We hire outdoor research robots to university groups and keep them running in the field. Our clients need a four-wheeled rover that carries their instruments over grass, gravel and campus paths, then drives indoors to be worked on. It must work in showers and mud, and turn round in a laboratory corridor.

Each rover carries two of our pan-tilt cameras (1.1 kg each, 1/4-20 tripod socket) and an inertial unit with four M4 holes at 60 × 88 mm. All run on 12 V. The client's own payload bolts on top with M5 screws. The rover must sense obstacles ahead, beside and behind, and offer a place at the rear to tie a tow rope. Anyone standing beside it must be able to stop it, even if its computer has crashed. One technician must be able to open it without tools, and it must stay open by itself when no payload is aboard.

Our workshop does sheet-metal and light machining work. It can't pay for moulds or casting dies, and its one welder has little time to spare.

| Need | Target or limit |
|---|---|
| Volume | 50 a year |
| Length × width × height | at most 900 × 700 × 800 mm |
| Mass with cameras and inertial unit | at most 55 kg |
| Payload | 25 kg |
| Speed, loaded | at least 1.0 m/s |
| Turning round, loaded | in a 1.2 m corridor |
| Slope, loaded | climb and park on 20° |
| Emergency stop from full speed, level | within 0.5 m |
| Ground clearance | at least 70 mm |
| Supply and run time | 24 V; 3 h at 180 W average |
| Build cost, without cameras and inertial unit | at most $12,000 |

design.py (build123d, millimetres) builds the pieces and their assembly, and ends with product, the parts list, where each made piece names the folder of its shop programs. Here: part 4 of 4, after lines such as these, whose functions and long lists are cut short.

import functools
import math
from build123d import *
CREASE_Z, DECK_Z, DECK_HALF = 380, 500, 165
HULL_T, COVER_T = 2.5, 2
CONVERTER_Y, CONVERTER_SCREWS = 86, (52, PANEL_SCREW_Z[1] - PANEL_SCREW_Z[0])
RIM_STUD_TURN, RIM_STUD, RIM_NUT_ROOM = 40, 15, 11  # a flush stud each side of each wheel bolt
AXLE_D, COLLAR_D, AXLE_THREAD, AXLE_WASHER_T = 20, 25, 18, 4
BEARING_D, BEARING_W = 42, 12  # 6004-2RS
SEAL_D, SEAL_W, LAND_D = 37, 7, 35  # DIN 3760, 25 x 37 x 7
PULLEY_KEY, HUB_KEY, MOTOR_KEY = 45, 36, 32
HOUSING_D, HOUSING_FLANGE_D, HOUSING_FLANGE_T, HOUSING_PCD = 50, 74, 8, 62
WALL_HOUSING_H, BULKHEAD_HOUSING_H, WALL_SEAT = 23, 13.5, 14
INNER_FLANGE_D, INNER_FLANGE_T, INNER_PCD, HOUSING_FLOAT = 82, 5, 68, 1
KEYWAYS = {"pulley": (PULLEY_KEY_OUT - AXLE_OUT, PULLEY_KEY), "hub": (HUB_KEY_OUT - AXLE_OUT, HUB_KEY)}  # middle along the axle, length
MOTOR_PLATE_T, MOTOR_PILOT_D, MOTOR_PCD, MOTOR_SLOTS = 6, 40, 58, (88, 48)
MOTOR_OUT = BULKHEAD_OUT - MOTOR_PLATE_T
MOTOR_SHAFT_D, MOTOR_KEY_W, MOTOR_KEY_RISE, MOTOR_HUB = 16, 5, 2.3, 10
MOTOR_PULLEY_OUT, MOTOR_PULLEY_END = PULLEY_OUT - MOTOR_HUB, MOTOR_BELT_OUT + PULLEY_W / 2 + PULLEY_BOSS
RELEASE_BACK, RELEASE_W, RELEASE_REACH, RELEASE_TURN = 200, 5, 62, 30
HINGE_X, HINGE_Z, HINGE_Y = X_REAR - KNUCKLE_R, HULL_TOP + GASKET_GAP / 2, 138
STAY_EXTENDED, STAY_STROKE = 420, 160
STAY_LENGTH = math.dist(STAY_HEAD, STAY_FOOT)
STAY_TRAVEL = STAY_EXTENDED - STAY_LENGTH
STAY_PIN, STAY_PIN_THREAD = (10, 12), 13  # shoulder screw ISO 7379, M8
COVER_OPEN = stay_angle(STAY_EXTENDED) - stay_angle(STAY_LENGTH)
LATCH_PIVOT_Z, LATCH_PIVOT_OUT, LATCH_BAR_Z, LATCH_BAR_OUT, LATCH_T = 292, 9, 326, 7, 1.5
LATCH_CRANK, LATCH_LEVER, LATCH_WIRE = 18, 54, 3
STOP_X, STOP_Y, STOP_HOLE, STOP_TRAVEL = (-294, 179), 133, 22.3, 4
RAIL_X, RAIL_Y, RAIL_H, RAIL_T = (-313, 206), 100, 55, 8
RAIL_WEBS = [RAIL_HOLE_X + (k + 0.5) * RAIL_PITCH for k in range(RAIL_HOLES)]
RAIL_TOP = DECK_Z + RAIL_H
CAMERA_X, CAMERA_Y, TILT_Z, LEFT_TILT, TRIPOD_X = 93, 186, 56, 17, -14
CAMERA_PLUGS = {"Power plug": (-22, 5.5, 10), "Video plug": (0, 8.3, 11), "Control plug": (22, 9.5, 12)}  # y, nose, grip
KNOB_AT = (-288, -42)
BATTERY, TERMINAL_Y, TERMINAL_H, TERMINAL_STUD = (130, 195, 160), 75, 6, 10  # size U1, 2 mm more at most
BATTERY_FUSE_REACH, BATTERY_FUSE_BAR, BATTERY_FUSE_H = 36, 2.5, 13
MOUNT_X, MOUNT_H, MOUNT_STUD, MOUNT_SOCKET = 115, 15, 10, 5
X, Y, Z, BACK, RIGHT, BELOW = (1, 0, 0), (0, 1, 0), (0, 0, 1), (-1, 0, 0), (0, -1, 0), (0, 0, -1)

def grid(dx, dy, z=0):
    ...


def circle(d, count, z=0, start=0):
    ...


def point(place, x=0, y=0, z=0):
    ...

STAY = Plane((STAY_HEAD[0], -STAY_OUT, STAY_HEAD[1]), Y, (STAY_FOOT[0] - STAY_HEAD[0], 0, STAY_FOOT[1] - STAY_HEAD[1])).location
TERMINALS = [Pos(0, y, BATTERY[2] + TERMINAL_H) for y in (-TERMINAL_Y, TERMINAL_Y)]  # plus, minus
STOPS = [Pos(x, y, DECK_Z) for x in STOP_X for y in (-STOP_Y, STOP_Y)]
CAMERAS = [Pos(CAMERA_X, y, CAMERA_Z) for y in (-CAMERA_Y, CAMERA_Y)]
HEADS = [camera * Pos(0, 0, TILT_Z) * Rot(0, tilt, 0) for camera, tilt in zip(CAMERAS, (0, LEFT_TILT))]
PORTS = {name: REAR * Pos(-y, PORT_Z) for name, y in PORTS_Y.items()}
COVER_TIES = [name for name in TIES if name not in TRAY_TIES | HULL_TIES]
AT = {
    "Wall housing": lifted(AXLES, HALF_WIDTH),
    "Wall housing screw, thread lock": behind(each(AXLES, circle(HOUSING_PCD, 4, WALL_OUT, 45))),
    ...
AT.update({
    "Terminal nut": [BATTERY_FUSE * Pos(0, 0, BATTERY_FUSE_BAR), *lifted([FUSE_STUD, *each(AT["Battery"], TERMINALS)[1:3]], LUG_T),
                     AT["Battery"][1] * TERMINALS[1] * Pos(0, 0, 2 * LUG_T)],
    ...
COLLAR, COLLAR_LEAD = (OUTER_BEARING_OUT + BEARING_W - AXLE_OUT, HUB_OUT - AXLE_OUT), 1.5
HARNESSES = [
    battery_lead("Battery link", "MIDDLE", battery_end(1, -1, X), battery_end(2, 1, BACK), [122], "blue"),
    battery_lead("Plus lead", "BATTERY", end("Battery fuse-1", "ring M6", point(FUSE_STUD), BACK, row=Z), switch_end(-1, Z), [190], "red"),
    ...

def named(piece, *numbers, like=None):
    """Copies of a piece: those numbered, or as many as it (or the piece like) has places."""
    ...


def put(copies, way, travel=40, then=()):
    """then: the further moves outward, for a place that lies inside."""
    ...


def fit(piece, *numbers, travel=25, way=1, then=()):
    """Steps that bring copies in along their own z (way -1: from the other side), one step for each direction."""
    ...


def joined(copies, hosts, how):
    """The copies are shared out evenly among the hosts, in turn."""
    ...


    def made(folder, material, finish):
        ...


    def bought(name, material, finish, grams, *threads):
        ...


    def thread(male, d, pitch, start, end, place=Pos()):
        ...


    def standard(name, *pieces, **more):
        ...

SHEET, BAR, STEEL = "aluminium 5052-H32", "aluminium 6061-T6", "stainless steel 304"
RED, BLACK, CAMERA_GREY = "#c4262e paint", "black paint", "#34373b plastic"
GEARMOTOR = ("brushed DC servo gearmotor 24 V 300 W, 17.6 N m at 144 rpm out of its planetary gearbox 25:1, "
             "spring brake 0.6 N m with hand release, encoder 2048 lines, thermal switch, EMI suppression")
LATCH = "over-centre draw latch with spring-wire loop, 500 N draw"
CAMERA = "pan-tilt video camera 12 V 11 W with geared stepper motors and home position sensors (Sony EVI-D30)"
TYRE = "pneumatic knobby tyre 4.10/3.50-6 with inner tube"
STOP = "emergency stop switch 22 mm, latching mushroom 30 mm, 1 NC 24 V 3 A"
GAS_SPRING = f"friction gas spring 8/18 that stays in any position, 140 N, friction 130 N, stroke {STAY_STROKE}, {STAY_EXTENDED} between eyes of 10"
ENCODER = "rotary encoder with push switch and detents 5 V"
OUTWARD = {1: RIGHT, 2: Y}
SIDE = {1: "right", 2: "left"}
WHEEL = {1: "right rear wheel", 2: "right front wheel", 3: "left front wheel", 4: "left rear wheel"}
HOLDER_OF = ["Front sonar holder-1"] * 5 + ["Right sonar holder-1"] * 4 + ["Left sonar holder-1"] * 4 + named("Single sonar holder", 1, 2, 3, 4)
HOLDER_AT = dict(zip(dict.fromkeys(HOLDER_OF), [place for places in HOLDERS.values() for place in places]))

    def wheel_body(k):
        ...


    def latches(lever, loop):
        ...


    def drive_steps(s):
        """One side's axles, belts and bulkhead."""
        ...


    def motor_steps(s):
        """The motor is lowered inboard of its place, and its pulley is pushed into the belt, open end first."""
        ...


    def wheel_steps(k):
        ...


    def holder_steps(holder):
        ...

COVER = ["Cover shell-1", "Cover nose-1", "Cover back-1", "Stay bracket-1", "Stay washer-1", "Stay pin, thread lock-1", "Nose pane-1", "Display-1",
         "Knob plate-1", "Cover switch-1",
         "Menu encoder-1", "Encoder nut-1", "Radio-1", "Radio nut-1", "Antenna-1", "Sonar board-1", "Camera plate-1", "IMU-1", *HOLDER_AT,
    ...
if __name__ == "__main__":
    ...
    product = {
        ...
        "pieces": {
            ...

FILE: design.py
            "Motor steady": made("motor_steady", SHEET, "aluminium"),
            "Link pulley": made("link_pulley", BAR, "aluminium"), "Axle pulley": made("axle_pulley", BAR, "aluminium"),
            "Motor pulley": made("motor_pulley", BAR, "aluminium"),
            "Idler yoke": made("idler_yoke", SHEET, "aluminium"), "Idler pin": made("idler_pin", "stainless steel 303", "stainless steel"),
            "Idler": made("idler", "acetal (POM)", "white plastic"), "Bay post": made("bay_post", BAR, "aluminium"),
            "Idler spacer": made("idler_spacer", BAR, "aluminium"),
            "Inner idler sleeve": made("inner_idler_sleeve", BAR, "aluminium"), "Outer idler sleeve": made("outer_idler_sleeve", BAR, "aluminium"),
            "Stay post": made("stay_post", "steel C45", "zinc steel"), "Stay sleeve": made("stay_sleeve", "acetal (POM)", "white plastic"),
            "Motor plate": made("motor_plate", BAR, "aluminium"), "Battery post": made("battery_post", BAR, "aluminium"),
            "Hub": made("hub", BAR, "aluminium"), "Hub cap": made("hub_cap", BAR, BLACK),
            "Inner rim half": made("inner_rim_half", SHEET, "polished aluminium"), "Outer rim half": made("outer_rim_half", SHEET, "polished aluminium"),
            "Front sonar holder": made("front_sonar_holder", "PA12", "black plastic"),
            "Right sonar holder": made("right_sonar_holder", "PA12", "black plastic"),
            "Left sonar holder": made("left_sonar_holder", "PA12", "black plastic"),
            "Single sonar holder": made("single_sonar_holder", "PA12", "black plastic"),
            "Nose pane": made("nose_pane", "PC", "#55525c plastic"),
            "Rail": made("rail", BAR, BLACK), "Camera plate": made("camera_plate", BAR, "aluminium"),
            "Motor driver board": made("driver_board", "FR4", "green"), "Control board": made("control_board", "FR4", "green"),
            "Sonar board": made("sonar_board", "FR4", "green"),
            **standard("ISO7380 M5x10", "Panel screw, thread lock", "Foot screw, thread lock", "Wall housing screw, thread lock",
                       "Corner screw, thread lock", "Pulley screw, thread lock", "Steady screw, thread lock",
                       "Converter screw, thread lock", material=STEEL),
            **standard("ISO7380 M5x12", "Post screw, thread lock", "Rail screw, thread lock", material=STEEL),
            **standard("ISO7380 M5x16", "Battery screw, thread lock", material=STEEL),
            **standard(f"STUD M5x{RIM_STUD}", "Rim stud"), **standard("ISO7040 M5", "Rim nut"),
            "Bulkhead housing screw, thread lock": bought("flanged button head screw ISO 7380-2, M5 x 10", STEEL, "stainless steel", 3,
                                                          thread(True, 5, 0.8, 0, -10)),
            **standard("ISO7380 M4x6", "Tray screw, thread lock", material=STEEL), **standard("ISO7040 M6", "Terminal nut", material=STEEL),
            **standard("ISO7380 M4x8", "Unit screw, thread lock", "Hull hinge screw, thread lock",
                       "Cover hinge screw, thread lock", "IMU screw, thread lock", material=STEEL),
            **standard("ISO7380 M4x12", "Pane screw", material=STEEL),
            **standard("ISO7380 M4x35", "Crossbar screw, thread lock", material=STEEL), **standard("ISO7380 M4x40", "Fan screw", material=STEEL),
            **standard("ISO7380 M3x8", "Display screw", "Tray board screw, thread lock", "Deck board screw, thread lock", "Bracket screw, thread lock",
                       material=STEEL), **standard("ISO7380 M8x16", "Axle screw, thread lock", material=STEEL),
            **standard("ISO7380 M8x20", "Wheel bolt, thread lock", material=STEEL),
            **standard("ISO4762 M8x90", "Bumper bolt", material=STEEL), **standard("ISO4762 M5x16", "Motor screw, thread lock"),
            **standard("ISO4762 M6x14", "Motor plate screw, thread lock"),
            **standard("ISO10642 M8x20", "Hub screw, thread lock", material=STEEL, finish="blackened steel"),
            **standard("TAPPING 3.9x13", "Holder screw", material=STEEL),
            **standard("CLINCH M3", "Display nut"), **standard("CLINCH M4", "Mount nut", "Unit nut", "Hull hinge nut", "Cover hinge nut"),
            **standard("CLINCH M5", "Panel nut", "Foot nut", "Housing nut", "Steady nut"), **standard("CLINCH M6", "Motor plate nut"),
            **standard("STANDOFF M3x10", "Tray standoff", "Deck standoff"),
            **standard("ISO10511 M4", "Pane nut", "Fan nut"), **standard("ISO7040 M8", "Bumper nut"),
            **standard("RIVET 3x4", "Latch rivet", material=STEEL), **standard("RIVET 3x3.5", "Keeper rivet", material=STEEL),
            **standard("BEARING 6004", "Axle bearing outer ring", "Axle bearing inner ring"),
            **standard("BEARING 6002", "Idler bearing outer ring", "Idler bearing inner ring"),
            "Bearing circlip": {**bought("circlip DIN 472 42x1.75", "spring steel", "blackened steel", 5), "flexible": True},
            "Sonar ring": {**bought("circlip DIN 472 43x1.75, stainless", "stainless spring steel 301", "stainless steel", 5), "flexible": True},
            "Lip seal": bought("shaft seal DIN 3760 25x37x7", "rubber NBR", "black rubber", 8),
            "Pulley key": bought(f"parallel key DIN 6885 A 6x6x{PULLEY_KEY}", "steel C45", "steel", 12),
            "Hub key": bought(f"parallel key DIN 6885 A 6x6x{HUB_KEY}", "steel C45", "steel", 10),
            "Steady grommet": bought("rubber grommet, bore 64, for a hole of 68 in 3 mm sheet", "rubber EPDM", "black rubber", 5),
            "Post sleeve": bought("rubber sleeving 18 across, tight on a rod of 12, cut to length", "rubber EPDM", "black rubber", 28),
            "Charge fuse": bought("sealed push-to-reset thermal circuit breaker 10 A 32 V DC", "PBT-GF30", "black plastic", 20, thread(True, 12, 1, -HULL_T, 8)),
            "Cover switch": bought("magnetic reed safety switch, 1 NO 24 V 3 A, self-adhesive", "ABS", "black plastic", 6),
            "Switch magnet": bought("cased actuating magnet for a reed switch, self-adhesive", "ABS", "black plastic", 8),
            **{piece: bought("hardened washer DIN 6340, 8.4x23x4", "steel C45", "zinc steel", 11) for piece in ("Axle washer", "Stay washer")},
            "Stay pin, thread lock": bought("shoulder screw ISO 7379 10x12, M8, 12.9", "steel", "blackened steel", 22,
                                            thread(True, 8, 1.25, 0, -STAY_PIN_THREAD)),
            "Battery fuse": bought("battery terminal fuse 50 A 58 V with its holder, M6", "PBT-GF30", "red plastic", 60,
                                   thread(True, 6, 1, 0, TERMINAL_STUD, Pos(-BATTERY_FUSE_REACH, 0, BATTERY_FUSE_H))),
            "Thermal pad": bought("soft thermal gap pad 6 W/mK, 30x60x8.5, self-adhesive", "silicone", "light grey rubber", 40),
            "Crossbar plug": bought("ribbed tube plug 20x20", "HDPE", "black plastic", 2),
            "Bumper plug": bought("ribbed tube plug 50x20", "HDPE", "black plastic", 5),
            "Pulley washer": bought("repair washer 5.3x20x1.5", STEEL, "stainless steel", 3),
            "Link belt": bought("high-torque toothed belt HTD 1080-8M-20, 8 mm pitch (Synchroforce CXP)", "rubber CR", "black rubber", 120),
            "Motor belt": bought("high-torque toothed belt HTD 480-8M-20, 8 mm pitch (Synchroforce CXP)", "rubber CR", "black rubber", 55),
            "Gearmotor": bought(GEARMOTOR, "steel", BLACK, 3100, *(thread(False, 5, 0.8, 0, -12, place) for place in circle(MOTOR_PCD, 4, 0, 45))),
            "Gearmotor shaft": bought(GEARMOTOR, "steel", "steel", 130, thread(False, 5, 0.8, 0, -14, Pos(0, 0, MOTOR_PULLEY_END - 1 - MOTOR_OUT))),
            "Brake release": bought(GEARMOTOR, "steel", "red paint", 34),
            "Tyre": bought(TYRE, "rubber NR", "black rubber", 1150), "Inner tube": bought(TYRE, "rubber", "black rubber", 170),
            "Battery": bought("lithium iron phosphate battery 12.8 V 30 Ah, size U1, with handle, for two in series, 40 A lasting", "ABS", "dark grey plastic", 4000,
                              *(thread(True, 6, 1, 0, TERMINAL_STUD, place) for place in TERMINALS)),
            "Rubber mount": bought("rubber bobbin mount 15x15, M4 stud and M4 socket", "rubber NR", "black rubber", 7, thread(True, 4, 0.7, 0, -MOUNT_STUD),
                                   thread(False, 4, 0.7, MOUNT_H, MOUNT_H - MOUNT_SOCKET)),
            "Computer": bought("embedded PC 12 V 30 W with frame grabber and four serial ports", "aluminium", "aluminium", 950),
            "Fuse block": bought("fuse block 32 V with minus bar and SB50 inlet, blade fuses 20 A, 20 A, 7.5 A, 3 A", "PBT-GF30", "black plastic", 150),
            "Contactor": bought("two-pole contactor 2 x 30 A 28 V DC, coil 24 V 1.7 W", "PBT-GF30", "black plastic", 90),
            "Converter": bought("potted DC-DC converter 24 V to 12 V 100 W", "aluminium", BLACK, 250,
                                *(thread(False, 5, 0.8, 0, 10, place) for place in grid(*CONVERTER_SCREWS))),
            "Main switch": bought("sealed toggle circuit breaker 40 A 32 V DC, main switch and fuse", "PBT-GF30", "black plastic", 70,
                                  thread(True, 12, 1, -HULL_T, 8)),
            **{piece: bought("panel nut M12x1", STEEL, "stainless steel", 3, thread(False, 12, 1, 0, 3)) for piece in ("Main switch nut", "Charge fuse nut")},
            "Charge socket": bought("sealed panel socket, 3 poles, 30 V 10 A", "PA6", "black plastic", 20, thread(True, 22, 1, 0, -12)),
            "Network socket": bought("sealed panel socket RJ45 with lead", "PA6", "black plastic", 20, thread(True, 22, 1, 0, -12)),
            "Joystick socket": bought("sealed panel socket, 5 poles, 30 V 2 A", "PA6", "black plastic", 20, thread(True, 22, 1, 0, -12)),
            **{piece: bought("panel nut M22x1", "PA6", "black plastic", 2, thread(False, 22, 1, 0, 4)) for piece in ("Port nut", "Stop nut")},
            "Latch base": bought(LATCH, STEEL, "stainless steel", 16), "Latch lever": bought(LATCH, STEEL, "stainless steel", 18),
            "Latch loop": bought(LATCH, "stainless spring steel 301", "stainless steel", 8),
            "Latch keeper": bought("catch plate for a draw latch", STEEL, "stainless steel", 12),
            **{piece: bought("butt hinge 50x50x3", STEEL, "stainless steel", 35) for piece in ("Hull hinge leaf", "Cover hinge leaf")},
            "Gas spring tube": bought(GAS_SPRING, "steel", BLACK, 130), "Gas spring rod": bought(GAS_SPRING, "steel", "chrome", 95),
            "Sonar": bought("electrostatic ultrasonic ranging sensor 50 kHz, 12 V 0.4 W (SensComp 600)", STEEL, "#1c1c1c paint", 19),
            "Fan": bought("fan 120x25, 12 V 2 W", "PC", "#eeeae4 plastic", 120), "Fan guard": bought("wire finger guard 120", "steel", "chrome", 35),
            "Emergency stop switch": bought(STOP, "PA6", "light grey plastic", 20, thread(True, 22, 1, 0, -14)),
            "Emergency stop button": bought(STOP, "PA6", "#b01822 plastic", 8),
            "Display": bought("graphic LCD module 5 V 0.5 W, I2C, with sealed bezel", "PC", "#45478f plastic", 90),
            "Menu encoder": bought(ENCODER, "zinc", "zinc steel", 12, thread(True, 10, 0.75, 0, 10)),
            "Menu encoder shaft": bought(ENCODER, STEEL, "stainless steel", 4),
            "Encoder nut": bought("panel nut M10x0.75", STEEL, "stainless steel", 1, thread(False, 10, 0.75, 0, 2)),
            "Menu knob": bought("push-on knob 20 for a 6 mm D shaft", "PA6", "black plastic", 3),
            "Radio": bought("wireless network adapter 2.4 GHz, USB 5 V 1 W, bulkhead antenna socket", "aluminium", BLACK, 60, thread(True, 12, 1, 0, 16)),
            "Radio nut": bought("panel nut M12x1", STEEL, "blackened steel", 3, thread(False, 12, 1, 0, 3)),
            "Antenna": bought("whip antenna 2.4 GHz", "TPU", "black plastic", 22, thread(False, 12, 1, 0, 10)),
            "Gland": {"bought": "GLAND M12", "finish": "light grey plastic"},
            "Gland nut": bought("gland lock nut M12x1.5", "PA6", "light grey plastic", 1, thread(False, 12, 1.5, 0, 4)),
            "Camera base": bought(CAMERA, "ABS", CAMERA_GREY, 650, thread(False, 6.35, 1.27, 0, 7, Pos(TRIPOD_X, 0))),
            "Camera yoke": bought(CAMERA, "ABS", "black plastic", 90),
            "Camera head": bought(CAMERA, "ABS", CAMERA_GREY, 380), "Camera lens": bought(CAMERA, "glass", "#10141c plastic", 7),
            "Tripod screw": bought("button head screw 1/4-20 UNC x 3/8", STEEL, "stainless steel", 4, thread(True, 6.35, 1.27, 0, -9.5)),
            "IMU": bought("inertial measurement unit 12 V 3 W, RS-232 (Crossbow DMU)", "aluminium", "#d2ab5e paint", 600),
            "Edge trim": bought("self-adhesive rubber edge trim for 2 mm sheet", "rubber EPDM", "black rubber", 7),
            "IMU plug": bought("D-sub 15 plug with hood", "ABS", "black plastic", 18), "Power plug": bought("moulded DC plug 5.5", "PVC", "black plastic", 4),
            "Video plug": bought("moulded RCA plug", "PVC", "black plastic", 5),
            "Control plug": bought("moulded mini-DIN 8 plug", "PVC", "dark grey plastic", 6),
            **{piece: bought("self-adhesive cable tie mount 19x19", "PA6", "white plastic", 1) for piece in ("Tray tie mount", "Hull tie mount", "Cover tie mount")},
        },
        "bodies": {
            "hull": ["Hull tub-1"],
            **{WHEEL[k]: wheel_body(k) for k in WHEEL},
            **{f"{SIDE[s]} gearbox output": [f"{piece}-{s}" for piece in ("Gearmotor shaft", "Motor pulley", "Pulley washer",
                                                                          "Pulley screw, thread lock")] for s in SIDE},
            **{f"{SIDE[s]} idler": [f"Idler-{s}", *named("Idler bearing outer ring", s, s + 2)] for s in SIDE},
            **{f"{SIDE[s]} latch": [f"Latch lever-{s}"] for s in SIDE},
            **{f"{SIDE[s]} latch loop": [f"Latch loop-{s}"] for s in SIDE},
            **{f"{SIDE[s]} brake release": [f"Brake release-{s}"] for s in SIDE},
            "cover": COVER, "stay tube": ["Gas spring tube-1"], "stay rod": ["Gas spring rod-1"], "knob": ["Menu encoder shaft-1", "Menu knob-1"],
            **{f"stop button {k}": [f"Emergency stop button-{k}"] for k in range(1, 5)},
            **{f"{SIDE[s]} camera yoke": [f"Camera yoke-{s}"] for s in SIDE},
            **{f"{SIDE[s]} camera head": [f"Camera head-{s}", f"Camera lens-{s}"] for s in SIDE},
        },
        "joins": [
            ["Cover nose-1", "Cover shell-1", "weld"], ["Cover back-1", "Cover shell-1", "weld"],  # TIG corner seams, ground flush
            *joined(named("Panel nut"), ["Hull tub-1"], "press"),
            *(join for piece in ("Foot nut", "Housing nut", "Motor plate nut", "Mount nut") for join in joined(named(piece), named("Bulkhead"), "press")),
            *joined(named("Unit nut") + named("Tray standoff"), ["Electronics tray-1"], "press"),
            *joined(named("Deck standoff") + named("Display nut"), ["Cover shell-1"], "press"),
            *joined(named("Hull hinge nut"), ["Rear panel-1"], "press"), *joined(named("Cover hinge nut"), ["Cover back-1"], "press"),
            *joined(named("Crossbar plug"), named("Crossbar", 1, 2), "press"), *joined(named("Bumper plug"), ["Bumper bar-1"], "press"),
            # the rings on axles and pins, and those in the wall housings, are tap fits between shoulders, spacers and circlips
            *joined(named("Axle bearing outer ring", like="Wall housing"), named("Wall housing"), "press"),
            *joined(named("Axle bearing inner ring", like="Axle bearing"), named("Axle") * 2, "press"),
            *joined(named("Idler bearing outer ring", like="Idler bearing"), named("Idler") * 2, "press"),
            *joined(named("Idler bearing inner ring", like="Idler bearing"), named("Idler pin") * 2, "press"),
            *joined(named("Lip seal"), named("Wall housing"), "press"), *joined(named("Bearing circlip"), named("Wall housing"), "snap"),
            *joined(named("Inner rim half") + named("Outer rim half", like="Tyre"), named("Tyre") * 2, "press"),  # the beads on their taper seats
            *joined(named("Rim stud"), named("Outer rim half", like="Tyre"), "press"), *joined(named("Steady nut"), named("Motor steady"), "press"),
            *joined(named("Fan filter"), named("Fan hood"), "press"), *joined(named("Steady grommet", 1, 2), named("Motor steady"), "snap"),
            *joined(named("Post sleeve", like="Battery post"), named("Battery post"), "press"),
            *joined(named("Sonar ring"), HOLDER_OF, "snap"), ["Menu knob-1", "Menu encoder shaft-1", "press"],
            # self-adhesive, but for the corner patches and cover stops, which are bonded
            ["Cover gasket-1", "Hull tub-1", "glue"], ["Battery pad-1", "Battery pan-1", "glue"], ["Clamp pad-1", "Battery clamp-1", "glue"],
            *joined(named("Corner patch", 1, 2), ["Cover shell-1"], "glue"), ["Battery spacer-1", "Battery-1", "glue"],
            *joined(named("Pan strip"), ["Battery pan-1"], "glue"), ["Cover switch-1", "Cover shell-1", "glue"],
            *joined(["Switch magnet-1", *named("Cover stop"), *named("Chin seal"), *named("Corner seal")], ["Hull tub-1"], "glue"),
            *joined(named("Tray tie mount") + named("Edge trim") + named("Thermal pad"), ["Electronics tray-1"], "glue"),
            *joined(named("Hull tie mount"), ["Bulkhead-1"], "glue"),
            *joined(named("Cover tie mount"),
                    ["Nose pane-1" if name == "pane" else "Cover back-1" if "back" in name else "Cover shell-1" for name in COVER_TIES], "glue"),
            # the camera's plugs are held by their contact springs, and the inertial unit's by two jack screws
            *(join for name in CAMERA_PLUGS for join in joined(named(name), named("Camera base", 1, 2), "press")), ["IMU plug-1", "IMU-1", "press"],
        ],
        # motor plates and idler yokes slide in their slots to tighten the belts; once clamped they count as hull
        "joints": [
            *({"name": WHEEL[k], "type": "hinge", "on": "hull", "moves": WHEEL[k], "at": point(AT["Axle bearing"][k - 1]), "axis": Y} for k in WHEEL),
            *({"name": f"{SIDE[s]} {body}", "type": "hinge", "on": "hull", "moves": f"{SIDE[s]} {body}", "at": point(AT[piece][s - 1]), "axis": Y}
              for body, piece in (("gearbox output", "Gearmotor"), ("idler", "Idler")) for s in SIDE),
            *({"name": f"{SIDE[s]} brake release", "type": "hinge", "on": "hull", "moves": f"{SIDE[s]} brake release",
               "at": point(AT["Gearmotor"][s - 1], z=-RELEASE_BACK), "axis": OUTWARD[s], "range": [0, RELEASE_TURN],
               "holds_by": [f"Brake release-{s}", f"Gearmotor-{s}"]} for s in SIDE),
            # the loop swings back on the lever as this is lifted, rises out of the keeper's hook, and then falls outward
            *({"name": f"{SIDE[s]} latch", "type": "hinge", "on": "hull", "moves": f"{SIDE[s]} latch", "at": point(AT["Latch"][s - 1], z=LATCH_PIVOT_OUT),
               "axis": (BACK, X)[s - 1], "range": [0, 110], "after": {f"{SIDE[s]} latch loop": 135},
               "holds_by": [f"Latch lever-{s}", f"Latch base-{s}"]} for s in SIDE),
            *({"name": f"{SIDE[s]} latch loop", "type": "hinge", "on": f"{SIDE[s]} latch", "moves": f"{SIDE[s]} latch loop",
               "at": point(AT["Latch"][s - 1], 0, -LATCH_CRANK, LATCH_BAR_OUT), "axis": (X, BACK)[s - 1], "slack": True} for s in SIDE),
            # the bare cover asks 220 N of the gas spring when shut and 25 N when open, so its friction holds it at any angle
            {"name": "cover", "type": "hinge", "on": "hull", "moves": "cover", "at": [HINGE_X, 0, HINGE_Z], "axis": RIGHT, "range": [0, COVER_OPEN],
             "after": latches(60, 135), "holds_by": ["Gas spring tube-1", "Gas spring rod-1"]},
            {"name": "stay foot", "type": "hinge", "on": "hull", "moves": "stay rod", "at": point(STAY, z=STAY_LENGTH), "axis": Y},
            {"name": "stay", "type": "slide", "on": "stay rod", "moves": "stay tube", "at": point(STAY), "axis": list(-STAY.z_axis.direction),
             "range": [STAY_TRAVEL - STAY_STROKE, STAY_TRAVEL]},
            {"name": "knob", "type": "hinge", "on": "cover", "moves": "knob", "at": [*KNOB_AT, DECK_Z], "axis": Z},
            *({"name": f"stop button {k}", "type": "slide", "on": "cover", "moves": f"stop button {k}", "at": point(place), "axis": BELOW,
               "range": [0, STOP_TRAVEL],
               "holds_by": [f"Emergency stop switch-{k}", f"Emergency stop button-{k}"]} for k, place in enumerate(STOPS, 1)),
            *({"name": f"{SIDE[s]} pan", "type": "hinge", "on": "cover", "moves": f"{SIDE[s]} camera yoke", "at": point(CAMERAS[s - 1]), "axis": Z,
               "range": [-100, 100]} for s in SIDE),
            *({"name": f"{SIDE[s]} tilt", "type": "hinge", "on": f"{SIDE[s]} camera yoke", "moves": f"{SIDE[s]} camera head", "at": point(HEADS[s - 1]),
               "axis": Y,
               "range": [-25 - posed, 25 - posed]} for s, posed in ((1, 0), (2, LEFT_TILT))),
        ],
        "loops": [{"between": ["stay tube", "cover"], "at": point(STAY), "axis": Y}],
        "stops": [{"joint": "cover", "at": COVER_OPEN, "between": ["Gas spring tube-1", "Gas spring rod-1"]},
                  *({"joint": f"{SIDE[s]} latch", "at": 0, "between": [f"Latch lever-{s}", f"Latch base-{s}"]} for s in SIDE)],
        "couples": [couple for s in SIDE for couple in (
            {"follows": f"{SIDE[s]} gearbox output", "drive": WHEEL[2 * s - 1], "between": [f"Motor pulley-{s}", f"Axle pulley-{s}"],
             "belt": f"Motor belt-{s}"},
            {"follows": WHEEL[2 * s], "drive": WHEEL[2 * s - 1], "between": [f"Link pulley-{s}", f"Axle pulley-{s}"], "belt": f"Link belt-{s}"},
            {"follows": f"{SIDE[s]} idler", "drive": WHEEL[2 * s - 1], "between": [f"Idler-{s}", f"Axle pulley-{s}"], "belt": f"Link belt-{s}",
             "crossed": True})],
        # 0.8 N m at 15 A and 1.3 at 25 A, 3600 rpm, through 25:1 and 44:22 at 85%: 1.2 m/s; a loaded turn on the spot takes 29 N m, and a brake holds 30
        "drives": [*({"joint": WHEEL[2 * s - 1], "by": [f"Gearmotor-{s}", f"Gearmotor shaft-{s}"], "rated": 34, "peak": 55, "speed": 432,
                      "brake": True} for s in SIDE),
                   *({"joint": f"{SIDE[s]} pan", "by": [f"Camera base-{s}", f"Camera yoke-{s}"], "rated": 0.15, "peak": 0.25, "speed": 80} for s in SIDE),
                   *({"joint": f"{SIDE[s]} tilt", "by": [f"Camera yoke-{s}", f"Camera head-{s}"], "rated": 0.15, "peak": 0.25, "speed": 50} for s in SIDE)],
        "rolls": {"along": X, "wheels": [[WHEEL[k], f"Tyre-{k}"] for k in WHEEL]},
        "tools": [{"on": rail, "at": [sum(RAIL_WEBS[3:5]) / 2, y, RAIL_TOP], "payload_kg": 12.5} for rail, y in zip(named("Rail"), (-RAIL_Y, RAIL_Y))],
        "carries": [{"on": named("Rail"), "newtons": 245}],
        "harnesses": HARNESSES,
        "tolerances": {
            "Wall housing": {"general": "ISO 2768-mK", "datums": [[HOUSING_PCD / 2, 0, 0], [HOUSING_D / 2, 0, -1]],
                             "features": [{"at": [BEARING_D / 2, 0, WALL_SEAT - BEARING_W / 2], "size": "H7", "position": 0.03, "ra": 0.8},
                                          {"at": [SEAL_D / 2, 0, WALL_HOUSING_H - SEAL_W / 2], "size": "H8", "ra": 1.6},
                                          {"at": [HOUSING_D / 2, 0, -1], "size": "h9"}]},
            "Bulkhead housing": {"general": "ISO 2768-mK", "datums": [[INNER_PCD / 2, 0, 0], [BEARING_D / 2, 0, BEARING_W / 3]],
                                 "features": [{"at": [BEARING_D / 2, 0, BEARING_W / 3], "size": "H7", "ra": 0.8}]},
            "Axle": {"general": "ISO 2768-mK", "datums": [[-AXLE_D / 2, 0, BEARING_W / 2]],
                     "features": [{"at": [-AXLE_D / 2, 0, BEARING_W / 2], "size": "js6", "ra": 0.8},
                                  {"at": [-COLLAR_D / 2, 0, sum(COLLAR) / 2], "size": "h9", "ra": 0.4},
                                  {"at": [-AXLE_D / 2, 0, KEYWAYS["hub"][0]], "size": "h6", "ra": 0.8}]},
            **{piece: {"general": "ISO 2768-mK", "datums": [[-bore / 2, 0, 20]], "features": [{"at": [-bore / 2, 0, 20], "size": "H7"}]}
               for piece, bore in (("Hub", AXLE_D), ("Axle pulley", AXLE_D), ("Link pulley", AXLE_D), ("Motor pulley", MOTOR_SHAFT_D))}},
        "order": [
            {"put": ["Hull tub-1"]}, *fit("Panel nut"), put("Switch magnet-1", RIGHT),
            *(put(named("Chin seal", *pair) + named("Corner seal", *pair), way) for pair, way in (((1, 2), X), ((3, 4), BACK))),
            {"group": "stay", "steps": [{"put": ["Stay post-1"]}, put(["Gas spring tube-1", "Gas spring rod-1"], Y, 50), put("Stay sleeve-1", Y)]},
            *drive_steps(1), *drive_steps(2), *motor_steps(1), *motor_steps(2), *fit("Hull tie mount", then=[[0, 0, 60]]),
            {"group": "pan", "steps": [{"put": ["Battery pan-1"]}, *fit("Pan strip", then=[[0, 0, 30]]), put("Battery pad-1", Z)]},
            put("@pan", Z, 260), *fit("Battery post", travel=240), *fit("Battery screw, thread lock", 1, 2, 3, 4),
            put(named("Post sleeve", like="Battery post"), Z, 240),
            {"group": "front", "steps": [{"put": ["Front panel-1"]}, put("Converter-1", BACK), *fit("Converter screw, thread lock")]}, put("@front", X, 120),
            {"group": "rear", "steps": [{"put": ["Rear panel-1"]}, *fit("Hull hinge nut"), put("Main switch-1", X), put("Main switch nut-1", BACK),
                                        put("Charge fuse-1", X), put("Charge fuse nut-1", BACK), put([f"{port}-1" for port in PORTS], BACK),
                                        *fit("Port nut")]}, put("@rear", BACK, 120),
            *fit("Panel screw, thread lock"),
            {"group": "bumper", "steps": [{"put": ["Tow channel-1"]}, *fit("Bumper bolt", travel=125), put("Bumper bar-1", X, 95),
                                          put(named("Bumper arm", 1, 2), X, 95), *fit("Bumper plug")]},
            put("@bumper", BACK), *fit("Backing plate", then=[[0, 0, 130]]), *fit("Bumper nut", then=[[0, 0, 100]]),
            *(step for k in WHEEL for step in wheel_steps(k)),
            {"group": "battery", "steps": [{"put": ["Battery-1"]}, put("Battery spacer-1", X), put("Battery fuse-1", Z), put("Terminal nut-1", Z)]},
            put("@battery", Z, 260), put("Battery-2", Z, 260),
            {"group": "clamp", "steps": [{"put": ["Battery clamp-1"]}, put("Clamp pad-1", BELOW)]}, put("@clamp", Z, 80),
            *fit("Battery screw, thread lock", 5, 6, 7, 8),
            *fit("Terminal nut", 2, 3, 4, 5), *fit("Rubber mount"),
            {"group": "tray", "steps": [{"put": ["Electronics tray-1"]}, *fit("Unit nut"), *fit("Tray standoff", way=-1), *fit("Tray tie mount"),
                                        put("Edge trim-1", BACK), put("Edge trim-2", X), *fit("Thermal pad"),
                                        put(["Motor driver board-1", "Motor driver board-2", "Control board-1", "Computer-1", "Fuse block-1", "Contactor-1"], Z),
                                        *fit("Tray board screw, thread lock"), *fit("Unit screw, thread lock")]},
            put("@tray", Z, 100), *fit("Tray screw, thread lock"), put("Cover gasket-1", Z, 120), *fit("Cover stop"),

            # the cover is coated after welding, before anything is fitted to it
            # the nose pane, the sonars and their holders are bedded in neutral-cure silicone
            {"group": "cover", "steps": [
                {"put": ["Cover shell-1"]}, put("Cover nose-1", X, 140), put("Cover back-1", BACK), *fit("Cover hinge nut"), *fit("Display nut"),
                *fit("Deck standoff", way=-1),
                *fit("Latch keeper"), *fit("Keeper rivet"), put("Corner patch-1", RIGHT), put("Corner patch-2", Y),
                put("Stay bracket-1", Y), *fit("Bracket screw, thread lock"), put("Stay washer-1", Y), put("Cover switch-1", RIGHT),
                *fit("Rail"), *fit("Rail screw, thread lock"),
                put("Nose pane-1", (-1, 0, -1), 20, [[-60, 0, -10], [0, 0, -180]]), *fit("Pane screw"), *fit("Pane nut", travel=10), *fit("Cover tie mount"),
                *(step for holder in HOLDER_AT for step in holder_steps(holder)), *fit("Holder screw"),
                *(put([f"Emergency stop switch-{k}", f"Emergency stop button-{k}"], Z) for k in range(1, 5)),
                *fit("Stop nut", 1, 2, travel=35, then=[[30, 0, 0], [0, 0, -170]]), *fit("Stop nut", 3, 4, travel=200),
                put(named("Fan guard", 1, 2), (1, 0, 1)), *fit("Fan screw", travel=45), put(named("Fan", 1, 2), (-1, 0, -1), 38),
                *(step for k in (1, 2) for step in ({"group": f"hood {k}", "steps": [{"put": [f"Fan hood-{k}"]}, *fit("Fan filter", k, way=-1)]},
                                                    put(f"@hood {k}", (-1, 0, -1), 8, [[-60, 0, 0], [0, 0, -170]]))), *fit("Fan nut", travel=10),
                put(["Menu encoder-1", "Menu encoder shaft-1"], BELOW), put("Knob plate-1", Z), put("Encoder nut-1", Z), put("Menu knob-1", Z),
                put("Radio-1", BELOW), put("Radio nut-1", Z), put("Antenna-1", Z), put("Sonar board-1", BELOW), *fit("Deck board screw, thread lock"),
                *fit("Gland"), *fit("Gland nut"),
                put(named("Crossbar", 1, 2), Z),
                *fit("Crossbar plug"),
                {"group": "cameras", "steps": [{"put": ["Camera plate-1"]},
                                               *(put([f"Camera {part}-{s}" for part in ("base", "yoke", "head", "lens")], Z) for s in SIDE),
                                               *fit("Tripod screw"), put("IMU-1", Z), *fit("IMU screw, thread lock")]},
                put("@cameras", Z), *fit("Crossbar screw, thread lock", travel=45), *(step for name in ("IMU plug", *CAMERA_PLUGS) for step in fit(name)),
                *(put([f"Hull hinge leaf-{k}", f"Cover hinge leaf-{k}"], BACK) for k in (1, 2)), *fit("Cover hinge screw, thread lock")]},
            put("@cover", Z, 150), *fit("Hull hinge screw, thread lock"), put("Stay pin, thread lock-1", Y, 160, [[0, 0, 200]]),
            put("Display-1", Z), *fit("Display screw"), *(put([f"Latch {part}-{s}" for part in ("base", "lever", "loop")], Z, 4, [[0, 40 * OUTWARD[s][1], 0]])
                                                          for s in SIDE), *fit("Latch rivet"),
        ],
        "show": [{"move": {"roll": 700, "right pan": -70, "left pan": 70, "right tilt": -20, "left tilt": -35}, "seconds": 1.5},
                 {"move": {"roll": 0, "right pan": 0, "left pan": 0, "right tilt": 0, "left tilt": 0}, "seconds": 1.5},
                 {"move": {"stop button 3": STOP_TRAVEL, **latches(60, 80)}, "seconds": 0.4}, {"move": latches(60, 135), "seconds": 0.2},
                 {"move": {"cover": math.floor(COVER_OPEN)}, "seconds": 1.4}],
        "spec": {"size": [774, 630, None], "grams": 55000, "volts": 24, "watts": 180, "run_hours": 3, "use": "outdoor"},
    }
